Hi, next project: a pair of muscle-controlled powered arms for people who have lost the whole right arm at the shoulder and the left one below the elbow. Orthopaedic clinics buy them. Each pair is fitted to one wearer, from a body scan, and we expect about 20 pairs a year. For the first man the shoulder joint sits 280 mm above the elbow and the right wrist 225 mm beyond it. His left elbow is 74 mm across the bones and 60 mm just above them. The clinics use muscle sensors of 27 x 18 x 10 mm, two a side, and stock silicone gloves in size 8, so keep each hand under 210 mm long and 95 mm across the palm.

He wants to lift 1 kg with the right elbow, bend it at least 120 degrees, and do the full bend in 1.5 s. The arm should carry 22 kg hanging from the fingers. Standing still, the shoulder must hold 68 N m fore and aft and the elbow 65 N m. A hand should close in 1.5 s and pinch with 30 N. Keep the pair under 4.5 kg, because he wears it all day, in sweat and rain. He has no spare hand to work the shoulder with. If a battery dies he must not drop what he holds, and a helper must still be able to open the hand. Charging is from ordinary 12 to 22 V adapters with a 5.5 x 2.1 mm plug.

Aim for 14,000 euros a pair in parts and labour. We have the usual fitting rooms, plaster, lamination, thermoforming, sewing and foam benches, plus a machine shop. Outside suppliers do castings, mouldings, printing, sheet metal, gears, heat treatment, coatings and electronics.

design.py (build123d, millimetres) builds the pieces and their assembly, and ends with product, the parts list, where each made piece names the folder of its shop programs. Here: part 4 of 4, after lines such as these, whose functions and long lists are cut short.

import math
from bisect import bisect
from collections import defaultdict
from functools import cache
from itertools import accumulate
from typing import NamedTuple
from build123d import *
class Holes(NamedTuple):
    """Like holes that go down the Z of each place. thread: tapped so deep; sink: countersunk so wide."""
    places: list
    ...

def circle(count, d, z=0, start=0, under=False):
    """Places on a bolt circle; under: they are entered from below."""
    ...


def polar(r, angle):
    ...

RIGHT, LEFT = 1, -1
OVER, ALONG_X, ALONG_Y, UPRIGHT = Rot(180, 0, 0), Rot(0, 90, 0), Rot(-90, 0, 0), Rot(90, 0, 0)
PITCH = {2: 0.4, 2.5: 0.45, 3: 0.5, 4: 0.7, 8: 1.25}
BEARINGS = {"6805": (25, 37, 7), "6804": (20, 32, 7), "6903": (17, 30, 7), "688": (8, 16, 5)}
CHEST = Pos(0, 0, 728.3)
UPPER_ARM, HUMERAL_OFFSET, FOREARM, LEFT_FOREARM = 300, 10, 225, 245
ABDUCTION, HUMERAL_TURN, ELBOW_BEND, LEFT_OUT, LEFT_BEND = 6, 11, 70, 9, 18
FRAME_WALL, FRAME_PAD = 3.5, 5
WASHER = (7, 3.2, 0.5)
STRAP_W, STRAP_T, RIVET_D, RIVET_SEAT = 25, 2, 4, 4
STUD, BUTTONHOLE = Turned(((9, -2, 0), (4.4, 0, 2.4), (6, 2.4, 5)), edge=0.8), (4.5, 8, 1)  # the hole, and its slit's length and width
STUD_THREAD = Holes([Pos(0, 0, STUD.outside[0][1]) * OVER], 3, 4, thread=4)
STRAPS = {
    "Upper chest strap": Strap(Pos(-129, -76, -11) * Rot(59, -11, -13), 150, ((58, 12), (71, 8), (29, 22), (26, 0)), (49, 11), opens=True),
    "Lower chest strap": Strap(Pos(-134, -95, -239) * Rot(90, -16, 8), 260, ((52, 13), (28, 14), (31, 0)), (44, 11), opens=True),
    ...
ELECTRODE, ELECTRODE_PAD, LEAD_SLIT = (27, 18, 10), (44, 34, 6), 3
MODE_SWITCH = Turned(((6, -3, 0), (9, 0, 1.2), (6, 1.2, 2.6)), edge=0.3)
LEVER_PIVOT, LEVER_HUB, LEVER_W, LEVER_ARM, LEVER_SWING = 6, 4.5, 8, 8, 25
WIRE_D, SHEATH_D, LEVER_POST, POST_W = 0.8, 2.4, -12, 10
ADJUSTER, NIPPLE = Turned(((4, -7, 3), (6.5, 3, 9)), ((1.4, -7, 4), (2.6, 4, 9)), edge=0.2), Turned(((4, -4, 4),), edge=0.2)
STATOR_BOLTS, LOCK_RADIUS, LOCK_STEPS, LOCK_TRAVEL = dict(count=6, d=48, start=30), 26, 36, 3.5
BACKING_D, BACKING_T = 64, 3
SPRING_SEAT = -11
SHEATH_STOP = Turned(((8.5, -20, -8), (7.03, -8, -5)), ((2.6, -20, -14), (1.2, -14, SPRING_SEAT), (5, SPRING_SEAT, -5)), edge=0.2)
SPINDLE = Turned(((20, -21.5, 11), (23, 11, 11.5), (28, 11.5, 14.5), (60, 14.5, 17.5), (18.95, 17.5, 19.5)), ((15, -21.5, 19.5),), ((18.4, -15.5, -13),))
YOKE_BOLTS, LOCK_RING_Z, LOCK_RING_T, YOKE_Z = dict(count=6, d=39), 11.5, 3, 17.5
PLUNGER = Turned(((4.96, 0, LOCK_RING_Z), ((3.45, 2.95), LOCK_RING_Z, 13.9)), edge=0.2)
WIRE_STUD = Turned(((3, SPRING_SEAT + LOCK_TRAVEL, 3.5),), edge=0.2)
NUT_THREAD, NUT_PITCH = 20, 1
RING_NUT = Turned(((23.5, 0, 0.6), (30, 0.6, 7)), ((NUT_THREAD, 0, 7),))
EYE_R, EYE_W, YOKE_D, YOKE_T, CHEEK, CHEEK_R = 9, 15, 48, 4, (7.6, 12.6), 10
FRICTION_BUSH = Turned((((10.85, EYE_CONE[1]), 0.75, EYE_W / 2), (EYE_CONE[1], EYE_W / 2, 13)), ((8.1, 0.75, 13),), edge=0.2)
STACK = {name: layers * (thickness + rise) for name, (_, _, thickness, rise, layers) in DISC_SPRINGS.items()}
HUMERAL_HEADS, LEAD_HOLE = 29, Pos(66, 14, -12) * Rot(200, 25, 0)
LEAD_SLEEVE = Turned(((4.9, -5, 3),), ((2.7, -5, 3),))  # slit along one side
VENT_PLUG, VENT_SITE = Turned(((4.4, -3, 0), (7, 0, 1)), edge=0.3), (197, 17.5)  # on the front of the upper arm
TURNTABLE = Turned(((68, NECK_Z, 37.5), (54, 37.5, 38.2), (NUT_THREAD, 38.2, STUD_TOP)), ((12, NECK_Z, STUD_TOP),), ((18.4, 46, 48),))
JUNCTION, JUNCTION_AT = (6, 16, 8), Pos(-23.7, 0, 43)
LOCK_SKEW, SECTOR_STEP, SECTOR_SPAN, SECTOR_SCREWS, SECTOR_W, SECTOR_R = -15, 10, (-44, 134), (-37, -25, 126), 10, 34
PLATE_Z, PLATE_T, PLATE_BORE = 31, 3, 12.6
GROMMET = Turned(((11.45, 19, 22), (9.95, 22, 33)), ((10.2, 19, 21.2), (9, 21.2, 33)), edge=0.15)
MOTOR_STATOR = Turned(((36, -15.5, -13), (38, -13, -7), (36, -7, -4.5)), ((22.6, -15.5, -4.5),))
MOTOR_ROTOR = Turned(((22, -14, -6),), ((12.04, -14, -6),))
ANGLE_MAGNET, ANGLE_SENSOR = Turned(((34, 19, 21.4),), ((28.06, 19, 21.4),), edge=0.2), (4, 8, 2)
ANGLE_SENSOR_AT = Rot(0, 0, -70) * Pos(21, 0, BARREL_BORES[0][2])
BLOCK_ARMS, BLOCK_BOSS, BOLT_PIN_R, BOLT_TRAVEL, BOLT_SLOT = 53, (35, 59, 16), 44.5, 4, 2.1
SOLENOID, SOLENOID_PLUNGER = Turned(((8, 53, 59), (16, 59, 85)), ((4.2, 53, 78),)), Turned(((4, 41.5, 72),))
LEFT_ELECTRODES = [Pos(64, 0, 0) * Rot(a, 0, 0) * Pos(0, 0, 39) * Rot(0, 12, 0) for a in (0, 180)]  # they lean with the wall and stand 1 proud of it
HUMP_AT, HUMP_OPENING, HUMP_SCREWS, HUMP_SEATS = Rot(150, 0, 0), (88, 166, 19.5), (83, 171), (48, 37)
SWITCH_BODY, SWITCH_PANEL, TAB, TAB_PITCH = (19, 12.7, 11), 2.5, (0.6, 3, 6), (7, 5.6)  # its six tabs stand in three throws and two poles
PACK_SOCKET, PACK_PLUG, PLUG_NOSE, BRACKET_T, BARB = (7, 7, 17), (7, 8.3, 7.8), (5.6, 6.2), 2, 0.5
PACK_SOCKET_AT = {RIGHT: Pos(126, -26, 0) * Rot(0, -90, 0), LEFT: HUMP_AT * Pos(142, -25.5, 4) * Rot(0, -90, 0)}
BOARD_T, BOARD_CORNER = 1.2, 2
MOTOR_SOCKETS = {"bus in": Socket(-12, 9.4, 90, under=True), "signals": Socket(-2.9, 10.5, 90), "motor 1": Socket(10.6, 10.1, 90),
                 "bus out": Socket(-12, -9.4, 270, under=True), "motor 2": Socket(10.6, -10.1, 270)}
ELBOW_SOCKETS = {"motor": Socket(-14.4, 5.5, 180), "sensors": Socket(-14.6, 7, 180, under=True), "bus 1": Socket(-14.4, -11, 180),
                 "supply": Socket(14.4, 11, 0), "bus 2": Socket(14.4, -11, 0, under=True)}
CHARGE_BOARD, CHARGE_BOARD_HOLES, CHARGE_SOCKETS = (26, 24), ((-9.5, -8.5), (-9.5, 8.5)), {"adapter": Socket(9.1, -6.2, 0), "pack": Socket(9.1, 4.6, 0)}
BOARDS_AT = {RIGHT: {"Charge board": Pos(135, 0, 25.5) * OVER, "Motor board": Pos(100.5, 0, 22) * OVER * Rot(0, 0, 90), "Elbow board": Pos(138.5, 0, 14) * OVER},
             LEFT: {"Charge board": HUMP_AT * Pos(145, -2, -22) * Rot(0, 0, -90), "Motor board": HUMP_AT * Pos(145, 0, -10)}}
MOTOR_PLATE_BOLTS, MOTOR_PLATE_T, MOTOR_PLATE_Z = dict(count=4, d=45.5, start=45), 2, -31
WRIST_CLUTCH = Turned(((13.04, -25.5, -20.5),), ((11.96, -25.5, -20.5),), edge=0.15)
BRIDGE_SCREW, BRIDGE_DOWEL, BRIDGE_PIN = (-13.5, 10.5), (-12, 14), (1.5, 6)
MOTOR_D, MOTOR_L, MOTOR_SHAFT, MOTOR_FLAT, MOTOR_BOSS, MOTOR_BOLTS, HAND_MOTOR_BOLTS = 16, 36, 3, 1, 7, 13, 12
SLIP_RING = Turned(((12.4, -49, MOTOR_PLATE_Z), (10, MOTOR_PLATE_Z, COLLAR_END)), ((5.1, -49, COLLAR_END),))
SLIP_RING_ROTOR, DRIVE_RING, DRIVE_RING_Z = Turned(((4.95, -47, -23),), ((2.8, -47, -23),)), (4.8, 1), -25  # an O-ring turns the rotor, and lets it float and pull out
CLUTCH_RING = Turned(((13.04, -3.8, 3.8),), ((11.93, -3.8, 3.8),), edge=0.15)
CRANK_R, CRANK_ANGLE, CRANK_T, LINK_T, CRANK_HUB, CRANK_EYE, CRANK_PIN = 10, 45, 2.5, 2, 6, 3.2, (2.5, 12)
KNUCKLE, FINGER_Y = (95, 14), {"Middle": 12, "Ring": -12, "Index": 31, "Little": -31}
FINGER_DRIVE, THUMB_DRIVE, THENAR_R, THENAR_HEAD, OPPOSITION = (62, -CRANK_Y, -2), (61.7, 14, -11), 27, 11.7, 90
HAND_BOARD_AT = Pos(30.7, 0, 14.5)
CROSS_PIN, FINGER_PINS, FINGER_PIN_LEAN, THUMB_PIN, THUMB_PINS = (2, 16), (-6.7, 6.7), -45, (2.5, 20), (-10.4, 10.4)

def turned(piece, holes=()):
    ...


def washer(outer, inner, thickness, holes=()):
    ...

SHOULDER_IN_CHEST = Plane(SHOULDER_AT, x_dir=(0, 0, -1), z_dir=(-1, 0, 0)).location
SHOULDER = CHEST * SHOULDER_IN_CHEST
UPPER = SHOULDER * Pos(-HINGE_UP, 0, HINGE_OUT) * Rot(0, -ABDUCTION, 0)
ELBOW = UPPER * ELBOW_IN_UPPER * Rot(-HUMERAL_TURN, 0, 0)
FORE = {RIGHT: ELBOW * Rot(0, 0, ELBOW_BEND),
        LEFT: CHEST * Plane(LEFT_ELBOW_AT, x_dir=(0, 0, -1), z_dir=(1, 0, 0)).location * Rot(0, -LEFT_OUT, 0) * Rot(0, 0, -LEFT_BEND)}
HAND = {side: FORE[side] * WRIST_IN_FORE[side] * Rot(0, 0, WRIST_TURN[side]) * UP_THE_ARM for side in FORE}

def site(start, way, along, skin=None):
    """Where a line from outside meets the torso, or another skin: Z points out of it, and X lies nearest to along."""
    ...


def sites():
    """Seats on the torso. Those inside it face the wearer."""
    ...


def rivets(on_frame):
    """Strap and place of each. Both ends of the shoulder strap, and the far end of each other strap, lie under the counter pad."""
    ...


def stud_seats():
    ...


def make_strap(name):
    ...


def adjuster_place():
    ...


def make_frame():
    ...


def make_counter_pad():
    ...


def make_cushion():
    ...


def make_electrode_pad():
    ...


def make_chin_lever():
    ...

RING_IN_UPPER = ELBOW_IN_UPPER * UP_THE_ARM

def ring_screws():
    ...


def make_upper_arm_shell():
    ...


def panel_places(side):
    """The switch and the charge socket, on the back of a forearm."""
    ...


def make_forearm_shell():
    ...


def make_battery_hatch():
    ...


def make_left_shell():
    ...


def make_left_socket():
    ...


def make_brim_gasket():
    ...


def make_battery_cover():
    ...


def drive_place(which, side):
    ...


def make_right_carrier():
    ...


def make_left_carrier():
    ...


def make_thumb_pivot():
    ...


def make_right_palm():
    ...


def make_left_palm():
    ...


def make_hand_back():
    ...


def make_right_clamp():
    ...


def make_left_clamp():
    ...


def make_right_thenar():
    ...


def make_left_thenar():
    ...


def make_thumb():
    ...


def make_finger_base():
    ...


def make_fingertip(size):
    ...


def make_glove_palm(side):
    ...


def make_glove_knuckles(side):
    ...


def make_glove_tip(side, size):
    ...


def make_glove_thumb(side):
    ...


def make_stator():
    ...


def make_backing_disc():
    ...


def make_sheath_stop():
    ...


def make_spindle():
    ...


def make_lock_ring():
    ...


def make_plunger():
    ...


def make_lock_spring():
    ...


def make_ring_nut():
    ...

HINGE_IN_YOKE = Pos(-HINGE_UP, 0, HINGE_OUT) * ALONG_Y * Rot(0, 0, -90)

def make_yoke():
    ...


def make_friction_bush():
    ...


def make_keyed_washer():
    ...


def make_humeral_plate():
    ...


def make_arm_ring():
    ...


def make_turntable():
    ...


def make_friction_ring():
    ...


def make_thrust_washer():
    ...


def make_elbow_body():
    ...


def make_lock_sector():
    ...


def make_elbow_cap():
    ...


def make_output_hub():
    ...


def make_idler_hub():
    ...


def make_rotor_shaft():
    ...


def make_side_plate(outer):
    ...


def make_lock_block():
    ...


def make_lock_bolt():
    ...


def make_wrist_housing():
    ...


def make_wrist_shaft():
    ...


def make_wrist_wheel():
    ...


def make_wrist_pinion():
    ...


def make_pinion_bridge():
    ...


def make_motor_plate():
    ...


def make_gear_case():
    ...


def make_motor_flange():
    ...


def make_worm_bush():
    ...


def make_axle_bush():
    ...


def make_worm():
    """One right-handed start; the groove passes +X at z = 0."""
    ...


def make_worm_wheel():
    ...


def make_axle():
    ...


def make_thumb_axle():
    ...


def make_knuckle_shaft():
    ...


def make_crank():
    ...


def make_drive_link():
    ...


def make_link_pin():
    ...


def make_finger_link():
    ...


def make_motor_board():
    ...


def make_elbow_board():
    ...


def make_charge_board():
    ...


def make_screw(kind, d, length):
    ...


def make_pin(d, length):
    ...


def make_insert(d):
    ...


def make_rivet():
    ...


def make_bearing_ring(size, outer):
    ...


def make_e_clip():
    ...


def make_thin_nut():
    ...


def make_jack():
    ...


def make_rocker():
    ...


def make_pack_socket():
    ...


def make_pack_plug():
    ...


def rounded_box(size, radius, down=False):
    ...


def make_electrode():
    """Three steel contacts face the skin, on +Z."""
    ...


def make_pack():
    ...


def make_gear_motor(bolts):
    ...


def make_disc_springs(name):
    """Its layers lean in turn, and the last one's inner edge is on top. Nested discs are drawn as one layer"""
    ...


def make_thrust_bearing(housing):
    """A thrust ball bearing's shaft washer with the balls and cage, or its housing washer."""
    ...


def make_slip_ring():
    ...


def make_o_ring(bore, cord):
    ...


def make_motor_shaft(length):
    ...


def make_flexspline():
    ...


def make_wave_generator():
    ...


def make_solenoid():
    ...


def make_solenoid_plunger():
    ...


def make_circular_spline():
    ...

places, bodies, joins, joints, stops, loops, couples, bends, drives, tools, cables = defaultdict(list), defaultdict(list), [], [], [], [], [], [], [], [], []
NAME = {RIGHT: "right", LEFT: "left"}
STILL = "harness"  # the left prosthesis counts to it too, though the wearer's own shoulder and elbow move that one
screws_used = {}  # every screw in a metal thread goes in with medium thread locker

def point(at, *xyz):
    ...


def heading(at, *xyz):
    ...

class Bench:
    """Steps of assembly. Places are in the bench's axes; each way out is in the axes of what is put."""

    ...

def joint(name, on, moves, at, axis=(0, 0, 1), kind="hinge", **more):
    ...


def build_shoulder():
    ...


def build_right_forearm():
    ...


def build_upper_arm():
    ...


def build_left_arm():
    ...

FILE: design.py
def build_all():
    main, at = Bench("all", CHEST, STILL), sites()
    frame = main.put("Frame")
    main.take(build_shoulder(), (-50, 0, 0))
    main.put("Lock spring", SHOULDER_IN_CHEST * Pos(-LOCK_RADIUS, 0, SPRING_SEAT), (0, 0, -220))
    backing = Bench("backing disc", SHOULDER, STILL)
    disc = backing.put("Backing disc", Pos(0, 0, -FRAME_PAD - BACKING_T))
    backing.put("Sheath stop", Pos(-LOCK_RADIUS, 0, 0), (0, 0, -20), press=disc)
    main.take(backing, (220, 0, 0))
    main.screws("Cap screw", 4, 16, [SHOULDER_IN_CHEST * spot for spot in circle(**STATOR_BOLTS, z=-FRAME_PAD - BACKING_T, under=True)], 220)
    pivot = at["lever"] * Pos(0, 0, LEVER_PIVOT) * UPRIGHT
    lever = main.put("Chin lever", pivot, (20, 20, 0), "chin lever")
    main.put("Grooved pin 3x16", pivot * Pos(0, 0, -8), (0, 0, 20), press=frame)
    main.put("Wire nipple", pivot * Pos(0, LEVER_ARM, 0), (0, 0, 20), "chin lever", glue=lever)
    main.put("Insert M4", adjuster_place(), (0, 0, 10), press=frame)
    main.put("Cable adjuster", adjuster_place(), (0, 0, 10))
    main.put("Mode switch", at["switch"], glue=frame)
    for seat in at["electrodes"]:
        main.put("Electrode", seat * Pos(0, 0, -3), glue=frame)
        main.put("Electrode pad", seat, glue=frame)
    main.put("Cushion", at[RIGHT], (0, 0, 200), glue=frame)
    main.take(build_upper_arm(), (-60, 0, 0))
    ends = [SHOULDER_IN_CHEST * HINGE_IN_YOKE * turn for turn in (Location(), Rot(0, 180, 0))]
    for end in ends:
        main.put("Friction bush", end, (0, 0, 50), "shoulder")
        main.put("Axle springs", end * Pos(0, 0, FRICTION_BUSH.inside[0][2]), (0, 0, 50), "shoulder")
    nut, head = (end * Pos(0, 0, FRICTION_BUSH.inside[0][2] + STACK["Axle springs"]) for end in ends)
    main.screws("Button screw", 8, 45, [head], 60, "shoulder")
    main.put("Lock nut", nut, body="shoulder")
    # the three leads hang 80 out of the upper arm, and are plugged into the connector block in the open before the ring goes in; undoing its screws bares them again
    below = Bench("below the ring", UPPER, "upper arm")
    below.steps = main.steps
    below.take(build_right_forearm(), (60, 0, 0))
    below.screws("Countersunk screw", 4, 8, ring_screws())
    studs = {name: main.put("Button stud", seat) for name, seat in stud_seats().items()}
    main.screws("Button screw", 3, 5, [seat * Pos(0, 0, -RIVET_SEAT) * OVER for seat in stud_seats().values()])
    straps = {name: main.put(name, strap.start) for name, strap in STRAPS.items() if name != "Shoulder strap"}
    joins.extend([straps[name], stud, "snap"] for name, stud in studs.items())  # buttoned: the wearer undoes both chest straps to take the frame off
    for name, seat in rivets(True):
        main.put("Rivet", seat * Pos(0, 0, STRAP_T), stake=[straps[name], frame])
    side = Bench("counter pad", CHEST, STILL)
    pad = side.put("Counter pad")
    side.put("Cushion", at[LEFT], (0, 0, 150), glue=pad)
    straps["Shoulder strap"] = side.put("Shoulder strap", STRAPS["Shoulder strap"].start, (0, 0, -10))
    main.take(side, (150, 0, 0))
    for name, seat in rivets(False):
        main.put("Rivet", seat * Pos(0, 0, STRAP_T + RIVET_SEAT), stake=[straps[name], pad])
    main.take(build_left_arm(), (100, 0, 0))
    swing = [-ABDUCTION, 90 - ABDUCTION]
    joint("chin lever", STILL, "chin lever", CHEST * pivot, (0, 0, -1), range=[0, LEVER_SWING])
    # the disc springs give 3 kN over 1 mm: at a friction of 0.17 the cones hold 24.8 N m with 42 MPa; the outstretched arm asks 8, or 14.6 with its payload
    joint("shoulder abduction", "shoulder", "upper arm", UPPER, (0, -1, 0), range=swing, holds_by=["Friction bush-1", "Humeral plate-1"])
    stops.extend([*({"joint": "chin lever", "at": end, "between": [lever, frame]} for end in (0, LEVER_SWING)),
                  *({"joint": "shoulder abduction", "at": end, "between": ["Humeral plate-1", "Yoke-1"]} for end in swing)])
    couples.append({"follows": "shoulder lock", "drive": "chin lever", "ratio": LOCK_TRAVEL / LEVER_SWING, "cable": True})
    return main.steps


BLACK, RED, GREY, PALE = "black rubber", "red rubber", "grey rubber", "#d8cbbb plastic"
TWIN = (RED, BLACK)
# The three leads lie side by side in this fold (x, z) in the upper arm; it pays out when the arm is raised, and when the ring is drawn
LEAD_FOLD = [(120, 3), (155, 24), (198, 24), (198, 5), (163, 5), (163, -14)]


def cable(d, finish, *runs, bend=5):
    """Each run is a body, its axes and corners in them. The corners are rounded as far as the straights allow, up to bend diameters.

    With two finishes it is a twin lead, d across both its cores."""
    owners = [body for body, _, *corners in runs for _ in corners]
    spots = [(at * Pos(*corner)).position for _, at, *corners in runs for corner in corners]
    ways = [(b - a).normalized() for a, b in zip(spots, spots[1:])]
    turns = [0, *(math.tan(math.radians(a.get_angle(b)) / 2) for a, b in zip(ways, ways[1:])), 0]
    room = [(b - a).length / max(s + t, 1e-6) for a, b, s, t in zip(spots, spots[1:], turns, turns[1:])]
    stations = [(owners[0], spots[0], ways[0])]
    for k in range(1, len(spots) - 1):
        radius, into, out = min(bend * d, room[k - 1], room[k]), ways[k - 1], ways[k]
        middle = spots[k] + (out - into).normalized() * radius * (math.hypot(1, turns[k]) - 1) if turns[k] > 1e-3 else spots[k]
        stations += [(owners[k], spots[k] - into * radius * turns[k], into), (owners[k], middle, (into + out).normalized()), (owners[k], spots[k] + out * radius * turns[k], out)]
    stations.append((owners[-1], spots[-1], ways[-1]))
    kept = [a for a, b in zip(stations[1:], stations[2:]) if (a[1] - b[1]).length > d / 2 and (a[1] - spots[0]).length > d / 2]
    for core, s in zip(finish, (1, -1)) if isinstance(finish, tuple) else [(finish, 0)]:
        beside, through = Plane(spots[0], z_dir=ways[0]).x_dir, []
        for body, at, way in (stations[0], *kept, stations[-1]):
            beside = (beside - way * beside.dot(way)).normalized()
            through.append([body, [round(v, 2) for v in at + beside * s * d / 4], [round(v, 4) for v in way]])
        cables.append({"d": d / 2 if s else d, "finish": core, "through": through})


def plug(body, board, socket, straight, across=0, leaving=False):
    """A run that ends in a board's socket, or starts there."""
    corners = [(straight, across, 0), (1.5, across, 0)]
    return body, board * Pos(socket.x, socket.y, -1.3 if socket.under else BOARD_T + 1.3) * Rot(0, 0, socket.facing), *(corners[::-1] if leaving else corners)


def inside_frame(x, z, side):
    return STILL, CHEST * site((x, 300 * side, z), (0, -side, 0), (1, 0, 0)), (0, 0, -FRAME_WALL - 2)


def around(x, angle, r):
    return x, *polar(r, angle + 90)


def lay_harness():
    at = sites()
    front, back = (CHEST * seat for seat in at["electrodes"])
    out, back_in = (CHEST * port for port in at["ports"])
    block_top = UPPER * RING_IN_UPPER * JUNCTION_AT * Pos(0, 0, JUNCTION[2])
    leaves = (ELECTRODE[0] / 2, 0, 3), (ELECTRODE_PAD[0] / 2 + 8, 0, 3)

    def to_the_block(port):
        return [("upper arm", UPPER, *((x, port, z) for x, z in LEAD_FOLD)), ("upper arm", block_top, (0, port, 26), (0, port, 0))]

    def down_the_arm(y, port):
        return [(STILL, SHOULDER, (0, y, -31)), ("shoulder", SHOULDER, (0, y, 0), (0, y, YOKE_Z + YOKE_T + 5)), ("upper arm", UPPER, (60, y, 3)), *to_the_block(port)]

    cable(1.6, PALE, (STILL, front, *leaves), (STILL, out, (0, 0, -13), (0, 0, 7)), (STILL, CHEST, (-93, -50.5, 54)), (STILL, back_in, (0, 0, 7), (0, 0, -14)),
          (STILL, CHEST, (-150, -22, 25)), *down_the_arm(2, 5), bend=6)
    cable(1.6, BLACK, (STILL, back, *leaves), *(inside_frame(x, z, 1) for x, z in ((-90, 22), (-115, 20), (-138, 14), (-153, 8))), *down_the_arm(-2, -5), bend=8)
    cable(2.4, (PALE, PALE), (STILL, CHEST * at["switch"], (-4, 2, 1)), (STILL, CHEST, (-61, -92, -16), (-65, -98.5, -33), (-72, -107, -60), (-95, -112, -91), (-126, -106, -106),
          (-158, -88, -103), (-187, -58, -82)), ("upper arm", UPPER * LEAD_HOLE, (0, 0, 18), (0, 0, 2), (0, 0, -3), (0, 0, -12)), ("upper arm", UPPER, (90, 6, -2)),
          *to_the_block(0), bend=50)
    adjuster = CHEST * adjuster_place()
    loop = lambda first, last: [(STILL, adjuster, (0, 0, first), (0, 0, 20)), (STILL, CHEST * at["bowden"], (0, 0, 12), (0, 0, -14)),
                                (STILL, SHOULDER, (-LOCK_RADIUS - 10, 0, -52), (-LOCK_RADIUS, 0, -40), (-LOCK_RADIUS, 0, last))]
    cable(SHEATH_D, GREY, *loop(ADJUSTER.inside[1][1], SHEATH_STOP.inside[0][2]))
    cable(WIRE_D, "stainless steel", ("chin lever", CHEST * at["lever"], (-NIPPLE.outside[0][0] / 2, 0, LEVER_PIVOT + LEVER_ARM)), *loop(ADJUSTER.inside[0][1], SHEATH_STOP.inside[0][2]),
          ("shoulder plunger", SHOULDER, (-LOCK_RADIUS, 0, WIRE_STUD.outside[0][1])), bend=5 * SHEATH_D / WIRE_D)
    return block_top


def lay_supply(side, body, frame, loop, to_switch, from_charger, thermistor, from_jack):
    """The pack's service loop and the leads of switch, charge board and charge socket, each by its corners in frame. It returns the runs from the switch's ON tabs."""
    (switch, jack), inlet, board = (FORE[side] * at for at in panel_places(side)), FORE[side] * PACK_SOCKET_AT[side], FORE[side] * BOARDS_AT[side]["Charge board"]
    front, rear, tip = PLUG_NOSE[1] + PACK_PLUG[2], PLUG_NOSE[1] - PACK_SOCKET[2], -SWITCH_BODY[2] - TAB[2]
    run = lambda corners, lift=0: (body, frame * Pos(0, 0, lift), *corners)
    tab = lambda throw, pole: switch * Pos(throw * TAB_PITCH[0], pole * side * TAB_PITCH[1] / 2, tip)
    for pole, finish, across in zip((1, -1), TWIN, (2.25, 0.75)):
        cable(1.7, finish, (body, frame * Pos(0, 1.7 * pole, 0), *loop[:2]), run(loop[2:], 1.7 * pole), (body, inlet, (1.5 * pole, -1.5, front + 13), (1.5 * pole, -1.5, front)))
        cable(1.7, finish, (body, inlet, (1.5 * pole, -1.5, rear), (1.5 * pole, -1.5, rear - 8)), run(to_switch, 0.9 * pole), (body, tab(0, pole), (0, 0, -8), (0, 0, 0)), bend=3.6)
        cable(1, finish, plug(body, board, CHARGE_SOCKETS["pack"], 11, across, leaving=True), run(from_charger, 0.6 * pole), (body, tab(-side, pole), (0, 0, -6), (0, 0, 0)), bend=4)
    cable(1.6, (GREY, GREY), run(loop), (body, inlet, (0, 1.5, front + 13), (0, 1.5, front)))
    cable(1.6, (GREY, GREY), plug(body, board, CHARGE_SOCKETS["pack"], 9.5, -1.5, leaving=True), run(thermistor), (body, inlet, (0, 1.5, rear - 5), (0, 1.5, rear)), bend=2.5)
    cable(2, TWIN, plug(body, board, CHARGE_SOCKETS["adapter"], 10, leaving=True), run(from_jack), (body, jack, (0, 11 * side, -11.5), (0, 3.2 * side, -11.5)), bend=2.5)
    return [(body, tab(side, pole), (side * TAB[0] / 2, 0, 1.5), (side * 8, 0, 1.5)) for pole in (1, -1)]


def lay_right_forearm(block_top):
    fore = FORE[RIGHT]
    small, large = (fore * BOARDS_AT[RIGHT][board] for board in ("Motor board", "Elbow board"))
    run = lambda *corners: ("forearm", fore, *corners)
    level, outside = -16.8, -PLATE_Z - PLATE_T - 2.9
    cable(2, BLACK, ("upper arm", block_top, (1.5, 2.5, 0), (1.5, 2.5, 15)), ("elbow", ELBOW, (-66, 0, 2), (-27, 0, 2), (-27, 0, level), (*polar(1.6, 90 + ELBOW_BEND), level)),
          run((0, 1.6, outside), (30, 1.6, outside), (50, 7, outside + 1), (68, 7, outside + 1), (71, 5, 0), (73, -2.9, 19.5)), plug("forearm", small, MOTOR_SOCKETS["signals"], 6), bend=3.6)
    # the elbow motor: three phase wires of 0.5 mm2 and a lead of six thin cores for its sensors, side by side; their contacts go into the plugs after threading
    for d, finish, y, z, socket, across in ((1.6, BLACK, 0.1, 13, "sensors", 0), (1.3, RED, -1.4, 9, "motor", -3), (1.3, RED, -2.8, 9, "motor", 1), (1.3, RED, -4.2, 9, "motor", 5)):
        hub = (-1.2 if y < -2 else 1, 0.6 * y)
        cable(d, finish, ("elbow", ELBOW, (*polar(16, 180 + ELBOW_BEND - 4 * y), level), (*point(Rot(0, 0, ELBOW_BEND), *hub, 0)[:2], level)),
              run((*hub, outside), (30, y, outside), (50, 5.2 + y, outside + 1), (74, 5.6 + y, outside + 0.6), (82, 5 + y, z), (100, y - 1, z)),
              plug("forearm", large, ELBOW_SOCKETS[socket], 11, across), bend=3.6)
    cable(1, GREY, ("elbow", ELBOW * ANGLE_SENSOR_AT, (0, -ANGLE_SENSOR[1] / 2, -1.4), (0, -9, -2.2)), ("elbow", ELBOW, (*polar(16.5, 180 + ELBOW_BEND), level + 0.5)))
    cable(2, TWIN, ("forearm", fore * Rot(0, 0, LOCK_SKEW), (SOLENOID.outside[1][2] - 12, 0, 8), (SOLENOID.outside[1][2] - 12, 0, 17)),
          plug("forearm", small, MOTOR_SOCKETS["motor 1"], 10))
    cable(2.6, TWIN, plug("forearm", small, MOTOR_SOCKETS["bus in"], 15, leaving=True), run((76, 12, 11.5)), plug("forearm", large, ELBOW_SOCKETS["bus 1"], 12))
    cable(2, TWIN, plug("forearm", small, MOTOR_SOCKETS["motor 2"], 9, leaving=True), run((128, -9, 19.3), (140, -3, 16), (148, -1, 16), (FOREARM + MOTOR_PLATE_Z - MOTOR_L, -1, 16)))
    cable(2.6, TWIN, plug("forearm", large, ELBOW_SOCKETS["bus 2"], 11, leaving=True), run((169, 9, 1), (FOREARM + SLIP_RING.outside[0][1], 4.3, 0)))
    poles = lay_supply(RIGHT, "forearm", fore, loop=[(163, 6, -4.4), (156, 6, -1.8), (94, 6, -1.8)], to_switch=[(146, -4, 0)], from_charger=[(155, -22, 15), (150, -22, 7), (150, -6, 7)],
                       thermistor=[(150, -22, 17), (145, -23, 8)], from_jack=[(157, -2, 26), (169, -13, 21), (182, -16, 15)])
    for tab, finish, contacts in zip(poles, TWIN, ((-3, -1), (1, 3))):
        for across in contacts:
            cable(1.3, finish, tab, plug("forearm", large, ELBOW_SOCKETS["supply"], 24, across))


def lay_left_forearm():
    fore = FORE[LEFT]
    board = fore * BOARDS_AT[LEFT]["Motor board"]
    run = lambda *corners: (STILL, fore * HUMP_AT, *corners)
    for at, way, across in zip(LEFT_ELECTRODES, ([around(100, -140, 32), around(114, -130, 29)], [around(98, -20, 30), around(112, -65, 28)]), (1, -1)):
        cable(1.4, BLACK, (STILL, fore * at, (ELECTRODE[0] / 2, 0, -1), (ELECTRODE[0] / 2 + 8, 0, -1)), run(*way, around(126, -100, 28)), plug(STILL, board, MOTOR_SOCKETS["signals"], 14, across))
    cable(2, TWIN, plug(STILL, board, MOTOR_SOCKETS["motor 1"], 12, leaving=True), run((169, 16, -13)), (STILL, fore, (LEFT_FOREARM + MOTOR_PLATE_Z - MOTOR_L, -2, 12)))
    cable(2.6, TWIN, plug(STILL, board, MOTOR_SOCKETS["bus out"], 14, leaving=True), run((124, -22, -4), (126, -4, -2), (180, 3, 4)), (STILL, fore, (LEFT_FOREARM + SLIP_RING.outside[0][1], 0, -4.3)))
    poles = lay_supply(LEFT, STILL, fore * HUMP_AT, loop=[(124, -7, 27), (134, -7, 20), (162, -7, 17), (162, 13, 17), (122, 13, 20)], to_switch=[(163, -6, 2)],
                       from_charger=[(166, -17, -16), (176, -8, -13), (180, -4, -6)], thermistor=[(160, -24, -9)], from_jack=[(150, -19, -24), (185, -12, -20)])
    for tab, finish, across in zip(poles, TWIN, (3, -3)):
        cable(1.3, finish, tab, run((160, -6, -3), (133 - across, 6, -3), (133 - across, 24, -3)), plug(STILL, board, MOTOR_SOCKETS["bus in"], 14.6, across))


def lay_hand(side):
    palm, board = f"{NAME[side]} palm", HAND[side] * HAND_BOARD_AT
    run = lambda *corners: (palm, HAND[side], *((x, side * y, z) for x, y, z in corners))
    near, far = (1, 2) if side == RIGHT else (2, 1)
    cable(2.6, TWIN, (palm, HAND[side], (SLIP_RING_ROTOR.outside[0][2], 0, 0), (1, 0, 0), (7, 4.5, 7.5), (12, 12.5, 8.4), (14, 25.5, 1)), plug(palm, board, MOTOR_SOCKETS["bus in"], 15), bend=3.6)
    cable(2, TWIN, run((20, -18.1, 3.6), (23, -23, 9), (27, -24.5, 15)), plug(palm, board, MOTOR_SOCKETS[f"motor {far}"], 15))
    thumb = HAND[side] * drive_place(THUMB_DRIVE, side)
    # the thumb motor turns with its gear case, and winds up the bight in its lead
    cable(2, TWIN, (f"{NAME[side]} thumb carrier", thumb, (-43, 0, -MOTOR_D / 2)), run((18.7, 14, 1.5), (17.5, 3, 1.5), (23.5, 3, 7), (23.5, 23, 7), (25, 24.5, 16)),
          plug(palm, board, MOTOR_SOCKETS[f"motor {near}"], 15))


def lay_cables():
    lay_right_forearm(lay_harness())
    lay_left_forearm()
    for side in NAME:
        lay_hand(side)


def placed(name, piece):
    return [at * piece for at in places[name]]


GLOSS, MATT, GLOVE, WEBBING, BLACK_METAL = "#0e0d10 paint", "#232325 plastic", "#262628 plastic", "#ead9c2 fabric", "#151517 anodised"
AL, AL_HARD, STAINLESS, HARD_STAINLESS, BRONZE = "aluminium 6061-T6", "aluminium 7075-T6", "stainless steel 303", "stainless steel 420", "phosphor bronze"
MADE = [
    ("PA12", GLOSS, ["Frame", "Upper arm shell", "Battery cover"]),
    ("PA12", "#7d868e paint", ["Chin lever"]),
    ("PA12", MATT, ["Counter pad", "Forearm shell", "Battery hatch", "Left shell", "Left socket", "Right clamp", "Left clamp"]),
    ("PA12", GLOVE, ["Right palm", "Left palm", "Hand back", "Right thenar", "Left thenar", "Thumb", "Finger base", "Long fingertip", "Medium fingertip", "Short fingertip"]),
    ("fabric", WEBBING, list(STRAPS)),
    ("foam", "#2b2b2d foam", ["Cushion", "Electrode pad"]),
    (AL_HARD, BLACK_METAL, ["Stator", "Spindle", "Elbow body", "Turntable", "Outer side plate", "Inner side plate", "Lock block", "Gear case", "Right carrier", "Left carrier"]),
    (AL_HARD, "aluminium", ["Yoke", "Humeral plate", "Output hub", "Idler hub", "Wrist shaft"]),
    (AL, BLACK_METAL, ["Elbow cap"]),
    (AL, "aluminium", ["Backing disc", "Ring nut", "Arm ring", "Wrist housing", "Motor plate"]),
    (HARD_STAINLESS, "stainless steel", ["Lock ring", "Plunger", "Lock sector", "Lock bolt", "Wrist pinion", "Axle", "Thumb axle", "Knuckle shaft", "Worm", "Crank", "Drive link",
                                         "Link pin", "Finger link"]),
    (STAINLESS, "stainless steel", ["Rotor shaft", "Sheath stop"]),
    ("stainless steel 304", "stainless steel", ["Keyed washer"]),
    ("spring steel", "steel", ["Lock spring"]),
    (BRONZE, "bronze", ["Friction bush", "Wrist wheel", "Pinion bridge", "Worm wheel", "Thumb pivot", "Motor flange", "Worm bush", "Axle bush"]),
    ("acetal (POM)", "black plastic", ["Friction ring", "Thrust washer"]),
    ("FR4", "green", ["Motor board", "Elbow board", "Charge board"]),
]
# Pins are drawn plain, without their grooves and coils
PINS = {"Dowel": ("hardened dowel pin ISO 8734", (3, 8), (4, 12)), "Grooved pin": ("grooved pin ISO 8745", (2, 8), (3, 16)), "Spring pin": ("coiled spring pin ISO 8750", BRIDGE_PIN, CROSS_PIN, CRANK_PIN, THUMB_PIN)}


def thread(male, d, pitch, start, end):
    return {"male": male, "d": d, "pitch": pitch, "from": list(start), "to": list(end)}


def tapped(holes):
    return [thread(False, holes.d, PITCH[holes.d], point(at), point(at, 0, 0, -holes.thread)) for at in holes.places]


def pieces():
    made = {name: {"folder": name.lower().replace(" ", "_"), "material": material, "finish": finish} for material, finish, names in MADE for name in names}
    made["Ring nut"]["threads"] = [thread(False, NUT_THREAD, NUT_PITCH, (0, 0, 0), (0, 0, RING_NUT.inside[0][2]))]
    made["Spindle"]["threads"] = [thread(True, NUT_THREAD, NUT_PITCH, (0, 0, SPINDLE.outside[0][1]), (0, 0, SPINDLE.grooves[0][1]))]
    made["Turntable"]["threads"] = [thread(True, NUT_THREAD, NUT_PITCH, (0, 0, TURNTABLE.outside[-1][2]), (0, 0, TURNTABLE.grooves[0][2]))]
    unit = lambda name, material, finish, parts: {part: {"bought": name, "material": material, "finish": finish, "grams": grams} for part, grams in parts.items()}
    bought = {
        **unit("frameless brushless motor 38 x 6, 7.4 V, 2000 rpm, 0.1 N m at 2.9 A, 0.19 N m at 5.4 A, with Hall sensors", "steel", "copper", {"Elbow stator": 40, "Elbow rotor": 14}),
        **unit("flat strain wave reducer, size 14, 100:1", "steel", "steel", {"Circular spline": 29, "Flexspline": 10, "Wave generator": 21}),
        **unit("ring magnet 34 x 28 x 2.4, bonded, diametral", "steel", "blackened steel", {"Angle magnet": 4}),
        **unit("Hall angle sensor module 3.3 V", "ABS", "black plastic", {"Angle sensor": 0.2}),
        **unit("tubular pull solenoid 16 x 26 with return spring, 7.4 V, 2 A to pull and 0.4 A to hold, 14 N, 4 mm stroke, M8 x 1 nose", "steel", "zinc steel", {"Lock solenoid": 28, "Solenoid plunger": 3}),
        **unit("planetary gear motor 16 x 36, 7.4 V 1.2 A, 63 rpm, 0.65 N m, with back-drive clutch and quadrature encoder", "steel", "steel", {"Wrist motor": 33, "Wrist motor shaft": 1}),
        **unit("coreless planetary gear motor 16 x 36, 7.4 V 2.3 A, 44:1, 305 rpm, 0.43 N m, with quadrature encoder", "steel", "steel", {"Hand motor": 30, "Hand motor shaft": 0.9}),
        **unit("capsule slip ring 12.4 with flange, 12 ways of 2 A", "ABS", "black plastic", {"Slip ring": 5, "Slip ring rotor": 1}),
        **unit("lithium-ion battery pack 2S1P 18650, 7.4 V 2600 mAh 10 A, with protection circuit and thermistor", "ABS", "#2a5caa plastic", {"Battery pack": 98}),
        **unit("keyed cable plug with latch, Micro-Fit 3.0, 4 ways, AWG 18, 8.5 A", "PA6", "black plastic", {"Battery plug": 0.9}),
        **unit("keyed panel socket with spring ears, Micro-Fit 3.0, 4 ways, AWG 18, 8.5 A", "PA6", "black plastic", {"Battery socket": 1.1}),
        **unit("snap-in rocker switch 19 x 13, two-pole changeover, 12 V 10 A", "PA6", "black plastic", {"Power switch": 5}),
        **unit("myoelectric sensor 27 x 18 x 10 with amplifier, 5 to 19 V", "ABS", "grey plastic", {"Electrode": 4.4}),
        **unit("sealed momentary push button 9 mm, 12 V 50 mA", "steel", "chrome", {"Mode switch": 1}),
        **unit("nylon sleeve grommet 10 x 9 x 14", "PA6", "black plastic", {"Grommet": 0.3}),
        **unit("slit rubber sleeve grommet 5 x 2.7 x 8", "rubber", "black rubber", {"Lead sleeve": 0.1}),
        **unit("push-in membrane vent plug for a 4 mm hole", "rubber", "grey rubber", {"Vent plug": 0.1}),
        **unit("skin-safe polyurethane sealant, a bead cured in place", "rubber", "black rubber", {"Brim gasket": 1.3}),
        **unit("screw-back button stud, 6 mm head, M3", "steel", "stainless steel", {"Button stud": 1.5}),
        **unit("keyed connector block, 4 ports", "ABS", "grey plastic", {"Connector block": 2}),
        **unit("thrust ball bearing F5-10M, 5 x 10 x 4", "steel", "steel", {"Thrust bearing shaft washer": 0.8, "Thrust bearing housing washer": 0.5}),
        **unit("tolerance ring 12 x 13 x 7.6, slips at 6 N m", "stainless spring steel 301", "stainless steel", {"Clutch ring": 0.5}),
        **unit("tolerance ring 12 x 13 x 5, slips at 1.6 N m", "stainless spring steel 301", "stainless steel", {"Wrist clutch": 0.3}),
        **unit("stack of six disc springs DIN 2093 A16, three nested and two in series, 3000 N", "spring steel", "blackened steel", {"Axle springs": 6.3}),
        **unit("disc spring DIN 2093 C40, 40 x 20.4 x 1, 900 N", "spring steel", "blackened steel", {"Turntable spring": 7.3}),
        **unit("stack of ten disc springs 6 x 3.2 x 0.3, two nested and five in series, 200 N", "spring steel", "blackened steel", {"Clamp springs": 0.5}),
        **unit("swaged stud M3 x 11 for Bowden wire 0.8", "steel", "stainless steel", {"Wire stud": 0.6}),
        **unit("crimped barrel nipple 4 x 8 for Bowden wire 0.8", "brass", "brass", {"Wire nipple": 0.8}),
        **unit("Bowden adjusting screw M4 with locking patch, for sheath 2.4", "brass", "chrome", {"Cable adjuster": 2}),
        **{f"Bearing {size} {ring} ring": {"bought": f"BEARING {size}"} for size in BEARINGS for ring in ("inner", "outer")},
        **{name: {"bought": f"{kind} {name.split()[-1]}", "finish": "blackened steel"} for name, (kind, _, _) in screws_used.items()},
        **{f"{kind} {d}x{length}": {"bought": f"{title} {d} x {length}", "material": "steel", "finish": "blackened steel", "grams": round(0.0062 * d * d * length, 2)}
           for kind, (title, *sizes) in PINS.items() for d, length in sizes},
        **{name: {"bought": size} for name, size in {"Charge socket": "JACK 5.5x2.1", "Socket nut": "ISO4035 M8x1", "Lock nut": "ISO4035 M8", "Rivet": "RIVET 4x6", "E-clip": "DIN6799 9",
                                                     "Drive ring": "ORING 4.8x1", "Washer M3": "ISO7089 M3", "Insert M3": "INSERT M3x6", "Insert M4": "INSERT M4x6"}.items()},
    }
    for n in NAME.values():
        sections = {"palm": 20, "thumb": 5.5, "knuckles": 10.6, "long tip": 2.6, "medium tip": 2.4, "short tip": 1.9}
        bought |= unit(f"silicone prosthetic glove, {n}, size 8, black", "silicone", "#262628 rubber", {f"{n.title()} glove {section}": grams for section, grams in sections.items()})
    bought["Button screw M3x12"]["finish"], bought["Lock nut"]["finish"] = "stainless steel", "blackened steel"
    bought["Button stud"]["threads"] = tapped(STUD_THREAD)
    for motor, bolts in (("Wrist motor", MOTOR_BOLTS), ("Hand motor", HAND_MOTOR_BOLTS)):
        bought[motor]["threads"] = tapped(Holes(circle(2, bolts, start=90), 2, 4, thread=4))
    bought["Wire stud"]["threads"] = [thread(True, 3, PITCH[3], (0, 0, 0), (0, 0, WIRE_STUD.outside[0][2]))]
    bought["Cable adjuster"]["threads"] = [thread(True, 4, PITCH[4], *((0, 0, z) for z in ADJUSTER.outside[0][:0:-1]))]
    bought["Lock solenoid"]["threads"] = [thread(True, 8, 1, (0, 0, SOLENOID.outside[0][2]), (0, 0, SOLENOID.outside[0][1]))]
    return made | bought


def show():
    moves = [({"chin lever": LEVER_SWING, "elbow lock": BOLT_TRAVEL}, 0.4),
             ({"shoulder flexion": 40, "shoulder abduction": 18, "humeral rotation": -12, "elbow": -45, "right fingers": -10, "right thumb": -15, "left thumb": -45, "left fingers": -30}, 1.3),
             ({"chin lever": 0, "right fingers": 20, "right thumb": 30, "left wrist": 90, "left opposition": OPPOSITION}, 1),
             ({"elbow": 55, "humeral rotation": 25, "right wrist": -90, "left fingers": 42}, 1.3),
             ({"elbow": -30, "humeral rotation": 0, "right wrist": 0, "left fingers": 0, "left wrist": 0}, 1.3),
             ({"elbow lock": 0, "right fingers": -10, "right thumb": -15, "left opposition": 0}, 0.7)]
    pose = {name: 0 for move, _ in moves for name in move}
    return [{"move": (pose := pose | move), "seconds": seconds} for move, seconds in moves]


if __name__ == "__main__":
    order = build_all()
    lay_cables()
    assembly = Compound(children=[
        *placed("Frame", make_frame()),  # Frame
        *placed("Counter pad", make_counter_pad()),  # Counter pad
        *placed("Cushion", make_cushion()),  # Cushion
        *placed("Electrode pad", make_electrode_pad()),  # Electrode pad
        *placed("Chin lever", make_chin_lever()),  # Chin lever
        *placed("Upper chest strap", make_strap("Upper chest strap")),  # Upper chest strap
        *placed("Lower chest strap", make_strap("Lower chest strap")),  # Lower chest strap
        *placed("Shoulder strap", make_strap("Shoulder strap")),  # Shoulder strap
        *placed("Upper back strap", make_strap("Upper back strap")),  # Upper back strap
        *placed("Lower back strap", make_strap("Lower back strap")),  # Lower back strap
        *placed("Stator", make_stator()),  # Stator
        *placed("Backing disc", make_backing_disc()),  # Backing disc
        *placed("Sheath stop", make_sheath_stop()),  # Sheath stop
        *placed("Spindle", make_spindle()),  # Spindle
        *placed("Lock ring", make_lock_ring()),  # Lock ring
        *placed("Plunger", make_plunger()),  # Plunger
        *placed("Lock spring", make_lock_spring()),  # Lock spring
        *placed("Ring nut", make_ring_nut()),  # Ring nut
        *placed("Yoke", make_yoke()),  # Yoke
        *placed("Friction bush", make_friction_bush()),  # Friction bush
        *placed("Keyed washer", make_keyed_washer()),  # Keyed washer
        *placed("Humeral plate", make_humeral_plate()),  # Humeral plate
        *placed("Upper arm shell", make_upper_arm_shell()),  # Upper arm shell
        *placed("Arm ring", make_arm_ring()),  # Arm ring
        *placed("Turntable", make_turntable()),  # Turntable
        *placed("Friction ring", make_friction_ring()),  # Friction ring
        *placed("Thrust washer", make_thrust_washer()),  # Thrust washer
        *placed("Elbow body", make_elbow_body()),  # Elbow body
        *placed("Elbow cap", make_elbow_cap()),  # Elbow cap
        *placed("Output hub", make_output_hub()),  # Output hub
        *placed("Idler hub", make_idler_hub()),  # Idler hub
        *placed("Rotor shaft", make_rotor_shaft()),  # Rotor shaft
        *placed("Lock sector", make_lock_sector()),  # Lock sector
        *placed("Lock block", make_lock_block()),  # Lock block
        *placed("Lock bolt", make_lock_bolt()),  # Lock bolt
        *placed("Outer side plate", make_side_plate(outer=True)),  # Outer side plate
        *placed("Inner side plate", make_side_plate(outer=False)),  # Inner side plate
        *placed("Forearm shell", make_forearm_shell()),  # Forearm shell
        *placed("Battery hatch", make_battery_hatch()),  # Battery hatch
        *placed("Left shell", make_left_shell()),  # Left shell
        *placed("Left socket", make_left_socket()),  # Left socket
        *placed("Battery cover", make_battery_cover()),  # Battery cover
        *placed("Motor board", make_motor_board()),  # Motor board
        *placed("Elbow board", make_elbow_board()),  # Elbow board
        *placed("Charge board", make_charge_board()),  # Charge board
        *placed("Wrist housing", make_wrist_housing()),  # Wrist housing
        *placed("Wrist shaft", make_wrist_shaft()),  # Wrist shaft
        *placed("Wrist wheel", make_wrist_wheel()),  # Wrist wheel
        *placed("Wrist pinion", make_wrist_pinion()),  # Wrist pinion
        *placed("Motor plate", make_motor_plate()),  # Motor plate
        *placed("Pinion bridge", make_pinion_bridge()),  # Pinion bridge
        *placed("Right palm", make_right_palm()),  # Right palm
        *placed("Left palm", make_left_palm()),  # Left palm
        *placed("Hand back", make_hand_back()),  # Hand back
        *placed("Right clamp", make_right_clamp()),  # Right clamp
        *placed("Left clamp", make_left_clamp()),  # Left clamp
        *placed("Right thenar", make_right_thenar()),  # Right thenar
        *placed("Left thenar", make_left_thenar()),  # Left thenar
        *placed("Thumb", make_thumb()),  # Thumb
        *placed("Finger base", make_finger_base()),  # Finger base
        *placed("Long fingertip", make_fingertip("Long")),  # Long fingertip
        *placed("Medium fingertip", make_fingertip("Medium")),  # Medium fingertip
        *placed("Short fingertip", make_fingertip("Short")),  # Short fingertip
        *placed("Finger link", make_finger_link()),  # Finger link
        *placed("Gear case", make_gear_case()),  # Gear case
        *placed("Worm", make_worm()),  # Worm
        *placed("Worm wheel", make_worm_wheel()),  # Worm wheel
        *placed("Axle", make_axle()),  # Axle
        *placed("Thumb axle", make_thumb_axle()),  # Thumb axle
        *placed("Knuckle shaft", make_knuckle_shaft()),  # Knuckle shaft
        *placed("Crank", make_crank()),  # Crank
        *placed("Drive link", make_drive_link()),  # Drive link
        *placed("Link pin", make_link_pin()),  # Link pin
        *placed("Motor flange", make_motor_flange()),  # Motor flange
        *placed("Worm bush", make_worm_bush()),  # Worm bush
        *placed("Axle bush", make_axle_bush()),  # Axle bush
        *placed("Right carrier", make_right_carrier()),  # Right carrier
        *placed("Left carrier", make_left_carrier()),  # Left carrier
        *placed("Thumb pivot", make_thumb_pivot()),  # Thumb pivot
        *placed("Right glove palm", make_glove_palm(RIGHT)),  # Right glove palm
        *placed("Right glove thumb", make_glove_thumb(RIGHT)),  # Right glove thumb

        *placed("Right glove knuckles", make_glove_knuckles(RIGHT)),  # Right glove knuckles
        *placed("Right glove long tip", make_glove_tip(RIGHT, "Long")),  # Right glove long tip
        *placed("Right glove medium tip", make_glove_tip(RIGHT, "Medium")),  # Right glove medium tip
        *placed("Right glove short tip", make_glove_tip(RIGHT, "Short")),  # Right glove short tip
        *placed("Left glove palm", make_glove_palm(LEFT)),  # Left glove palm
        *placed("Left glove thumb", make_glove_thumb(LEFT)),  # Left glove thumb
        *placed("Left glove knuckles", make_glove_knuckles(LEFT)),  # Left glove knuckles
        *placed("Left glove long tip", make_glove_tip(LEFT, "Long")),  # Left glove long tip
        *placed("Left glove medium tip", make_glove_tip(LEFT, "Medium")),  # Left glove medium tip
        *placed("Left glove short tip", make_glove_tip(LEFT, "Short")),  # Left glove short tip
        *placed("Elbow stator", turned(MOTOR_STATOR)),  # Elbow stator
        *placed("Elbow rotor", turned(MOTOR_ROTOR)),  # Elbow rotor
        *placed("Circular spline", make_circular_spline()),  # Circular spline
        *placed("Flexspline", make_flexspline()),  # Flexspline
        *placed("Wave generator", make_wave_generator()),  # Wave generator
        *placed("Angle magnet", turned(ANGLE_MAGNET)),  # Angle magnet
        *placed("Angle sensor", rounded_box(ANGLE_SENSOR, 0.5, down=True)),  # Angle sensor
        *placed("Lock solenoid", make_solenoid()),  # Lock solenoid
        *placed("Solenoid plunger", make_solenoid_plunger()),  # Solenoid plunger
        *placed("Wrist motor", make_gear_motor(MOTOR_BOLTS)),  # Wrist motor
        *placed("Wrist motor shaft", make_motor_shaft(10)),  # Wrist motor shaft
        *placed("Hand motor", make_gear_motor(HAND_MOTOR_BOLTS)),  # Hand motor
        *placed("Hand motor shaft", make_motor_shaft(7.6)),  # Hand motor shaft
        *placed("Slip ring", make_slip_ring()),  # Slip ring
        *placed("Slip ring rotor", turned(SLIP_RING_ROTOR)),  # Slip ring rotor
        *placed("Battery pack", make_pack()),  # Battery pack
        *placed("Battery plug", make_pack_plug()),  # Battery plug
        *placed("Battery socket", make_pack_socket()),  # Battery socket
        *placed("Power switch", make_rocker()),  # Power switch
        *placed("Charge socket", make_jack()),  # Charge socket
        *placed("Socket nut", make_thin_nut()),  # Socket nut
        *placed("Lock nut", make_thin_nut()),  # Lock nut
        *placed("Mode switch", turned(MODE_SWITCH)),  # Mode switch
        *placed("Electrode", make_electrode()),  # Electrode
        *placed("Connector block", rounded_box(JUNCTION, 1)),  # Connector block
        *placed("Rivet", make_rivet()),  # Rivet
        *placed("E-clip", make_e_clip()),  # E-clip
        *placed("Button stud", turned(STUD, [STUD_THREAD])),  # Button stud
        *placed("Lead sleeve", turned(LEAD_SLEEVE)),  # Lead sleeve
        *placed("Vent plug", turned(VENT_PLUG)),  # Vent plug
        *placed("Brim gasket", make_brim_gasket()),  # Brim gasket
        *placed("Axle springs", make_disc_springs("Axle springs")),  # Axle springs
        *placed("Turntable spring", make_disc_springs("Turntable spring")),  # Turntable spring
        *placed("Clamp springs", make_disc_springs("Clamp springs")),  # Clamp springs
        *placed("Clutch ring", turned(CLUTCH_RING)),  # Clutch ring
        *placed("Wrist clutch", turned(WRIST_CLUTCH)),  # Wrist clutch
        *placed("Drive ring", make_o_ring(*DRIVE_RING)),  # Drive ring
        *placed("Wire stud", turned(WIRE_STUD)),  # Wire stud
        *placed("Wire nipple", turned(NIPPLE)),  # Wire nipple
        *placed("Cable adjuster", turned(ADJUSTER)),  # Cable adjuster
        *placed("Grommet", turned(GROMMET)),  # Grommet
        *placed("Washer M3", washer(*WASHER)),  # Washer M3
        *placed("Insert M3", make_insert(3)),  # Insert M3
        *placed("Insert M4", make_insert(4)),  # Insert M4
        *placed("Dowel 3x8", make_pin(3, 8)),  # Dowel 3x8
        *placed("Dowel 4x12", make_pin(4, 12)),  # Dowel 4x12
        *placed("Grooved pin 2x8", make_pin(2, 8)),  # Grooved pin 2x8
        *placed("Grooved pin 3x16", make_pin(3, 16)),  # Grooved pin 3x16
        *placed("Spring pin 1.5x6", make_pin(*BRIDGE_PIN)),  # Spring pin 1.5x6
        *placed("Spring pin 2x16", make_pin(2, 16)),  # Spring pin 2x16
        *placed("Spring pin 2.5x12", make_pin(*CRANK_PIN)),  # Spring pin 2.5x12
        *placed("Spring pin 2.5x20", make_pin(*THUMB_PIN)),  # Spring pin 2.5x20
        *placed("Bearing 6805 inner ring", make_bearing_ring("6805", outer=False)),  # Bearing 6805 inner ring
        *placed("Bearing 6805 outer ring", make_bearing_ring("6805", outer=True)),  # Bearing 6805 outer ring
        *placed("Bearing 6804 inner ring", make_bearing_ring("6804", outer=False)),  # Bearing 6804 inner ring
        *placed("Bearing 6804 outer ring", make_bearing_ring("6804", outer=True)),  # Bearing 6804 outer ring
        *placed("Bearing 6903 inner ring", make_bearing_ring("6903", outer=False)),  # Bearing 6903 inner ring
        *placed("Bearing 6903 outer ring", make_bearing_ring("6903", outer=True)),  # Bearing 6903 outer ring
        *placed("Bearing 688 inner ring", make_bearing_ring("688", outer=False)),  # Bearing 688 inner ring
        *placed("Bearing 688 outer ring", make_bearing_ring("688", outer=True)),  # Bearing 688 outer ring
        *placed("Thrust bearing shaft washer", make_thrust_bearing(housing=False)),  # Thrust bearing shaft washer
        *placed("Thrust bearing housing washer", make_thrust_bearing(housing=True)),  # Thrust bearing housing washer
        *placed("Button screw M3x12", make_screw("ISO7380", 3, 12)),  # Button screw M3x12
        *placed("Button screw M3x5", make_screw("ISO7380", 3, 5)),  # Button screw M3x5
        *placed("Button screw M3x6", make_screw("ISO7380", 3, 6)),  # Button screw M3x6
        *placed("Button screw M3x8", make_screw("ISO7380", 3, 8)),  # Button screw M3x8
        *placed("Button screw M8x45", make_screw("ISO7380", 8, 45)),  # Button screw M8x45
        *placed("Cap screw M2x4", make_screw("ISO4762", 2, 4)),  # Cap screw M2x4
        *placed("Cap screw M2.5x8", make_screw("ISO4762", 2.5, 8)),  # Cap screw M2.5x8
        *placed("Cap screw M2x6", make_screw("ISO4762", 2, 6)),  # Cap screw M2x6
        *placed("Cap screw M3x10", make_screw("ISO4762", 3, 10)),  # Cap screw M3x10
        *placed("Cap screw M3x12", make_screw("ISO4762", 3, 12)),  # Cap screw M3x12
        *placed("Cap screw M3x16", make_screw("ISO4762", 3, 16)),  # Cap screw M3x16
        *placed("Cap screw M4x16", make_screw("ISO4762", 4, 16)),  # Cap screw M4x16
        *placed("Countersunk screw M3x10", make_screw("ISO10642", 3, 10)),  # Countersunk screw M3x10
        *placed("Countersunk screw M3x12", make_screw("ISO10642", 3, 12)),  # Countersunk screw M3x12
        *placed("Countersunk screw M3x8", make_screw("ISO10642", 3, 8)),  # Countersunk screw M3x8
        *placed("Countersunk screw M4x10", make_screw("ISO10642", 4, 10)),  # Countersunk screw M4x10
        *placed("Countersunk screw M4x12", make_screw("ISO10642", 4, 12)),  # Countersunk screw M4x12
        *placed("Countersunk screw M4x8", make_screw("ISO10642", 4, 8)),  # Countersunk screw M4x8
        *placed("Countersunk screw M2x5", make_screw("ISO10642", 2, 5)),  # Countersunk screw M2x5
        *placed("Countersunk screw M2x6", make_screw("ISO10642", 2, 6)),  # Countersunk screw M2x6
        *placed("Countersunk screw M2x12", make_screw("ISO10642", 2, 12)),  # Countersunk screw M2x12
        *placed("Countersunk screw M2x8", make_screw("ISO10642", 2, 8)),  # Countersunk screw M2x8
        *placed("Set screw M2.5x3", make_screw("ISO4026", 2.5, 3)),  # Set screw M2.5x3
        *placed("Set screw M3x5", make_screw("ISO4026", 3, 5)),  # Set screw M3x5
        *placed("Tapping screw 2.2x6.5", make_screw("TAPPING", 2.2, 6.5)),  # Tapping screw 2.2x6.5
    ])

    product = {
        "name": "Bilateral myoelectric arm prostheses",
        "yearly": 20,
        "pieces": pieces(),
        "bodies": bodies,
        "joins": joins,
        "joints": joints,
        "stops": stops,
        "loops": loops,
        "couples": couples,
        "bends": bends,
        "springs": [{"copy": "Lock spring-1", "from": [STILL, point(SHOULDER, -LOCK_RADIUS, 0, SPRING_SEAT)], "to": ["shoulder plunger", point(SHOULDER, -LOCK_RADIUS, 0, PLUNGER.outside[0][1])]}],
        "drives": drives,
        "tools": tools,
        # Supply: each arm has its own 7.4 V pack (10 A, protected) on a keyed plug with a service loop, so that the hatch lifts clear before the plug is drawn.
        # A two-pole changeover switch joins the pack to the arm (ON) or to the charge board (CHARGE): off, it cuts all drives, and parts the electrodes from the adapter.
        # Charge board: from an adapter of 12 to 22 V through a fuse of 1.5 A and a blocking diode, so the socket's pin is dead; 8.4 V, 1 A, while the pack's thermistor allows it.
        # Two electrodes command one joint at a time, and locks and worms hold the others without current: 7.4 A at most, for the elbow with its lock.
        # Each drive board has a fuse (elbow 8 A, motor boards 5 A), and behind it a suppressor diode that clips the motors' spikes and blows the fuse if the supply is reversed.
        # 3.3 V, 40 mA for logic, Hall sensors and encoders comes from a regulator on each board; no motor hangs on it.
        # Wires and plugs: pack to switch AWG 18 in Micro-Fit (8.5 A); supply, bus and phases AWG 20 in Pico-Lock 2.0 (5.5 A), with two wires and contacts a pole into the elbow board.
        # The elbow motor's plug has six ways, so that it fits no socket of the supply or the bus.
        # The bus has one core for each pole and one for data. The lead to each slip ring lies behind a fuse of 5 A; the ring's five ways a pole are spliced to that core.
        # The leads on the wearer's body lie behind a resettable fuse of 50 mA. Each motor board measures the pack's voltage.
        # Elbow board: three half bridges for the elbow motor (5.4 A peak on 0.5 mm2), with a lead for its Hall and angle sensors; it feeds both bus leads.
        # On each motor board the controller switches the two transistors of a leg apart, with dead time, and reads each bridge's current on a shunt; the encoders count both ways.
        # Right forearm's motor board: one bridge for the lock solenoid (2 A; without current the elbow locks), one for the wrist motor (1.2 A) with its encoder;
        #   the two myoelectric sensors and the mode switch reach it through the shoulder's bore, the connector block, the turntable's bore and the idler hub.
        # Left forearm's motor board: one bridge for the wrist motor with its encoder, and the socket's two myoelectric sensors.
        # Each hand's motor board: fed through the slip ring (4.6 A on five ways a pole); one bridge each for fingers and thumb (2.3 A), with their encoders.
        #   At switching on, the hand opens with a small current until it stalls at its stops, and counts from there. The endless wrists are run by speed, and need no zero.
        # The grey cable is the sheath of the Bowden wire from the chin lever to the shoulder's lock.
        "cables": cables,
        "order": order,
        "stands": False,
        "mounted": ["Frame-1", "Left socket-1"],  # the wearer carries them
        "show": show(),
        "spec": {"grams": 3900, "volts": 7.4, "watts": 45,
                 "loads": [{"joint": "shoulder flexion", "newton_metres": 68}, {"joint": "elbow", "newton_metres": 65},  # locked
                           *({"joint": f"right {digits}", "newton_metres": 6} for digits in ("fingers", "thumb")),  # the clutch slips; 22 kg hooked in the fingers ask 5.4
                           {"on": "Right carrier-1", "newtons": 216, "way": heading(HAND[RIGHT], 1, 0, 0), "at": point(HAND[RIGHT], KNUCKLE[0], 0, KNUCKLE[1])}]},  # 22 kg hanging
    }
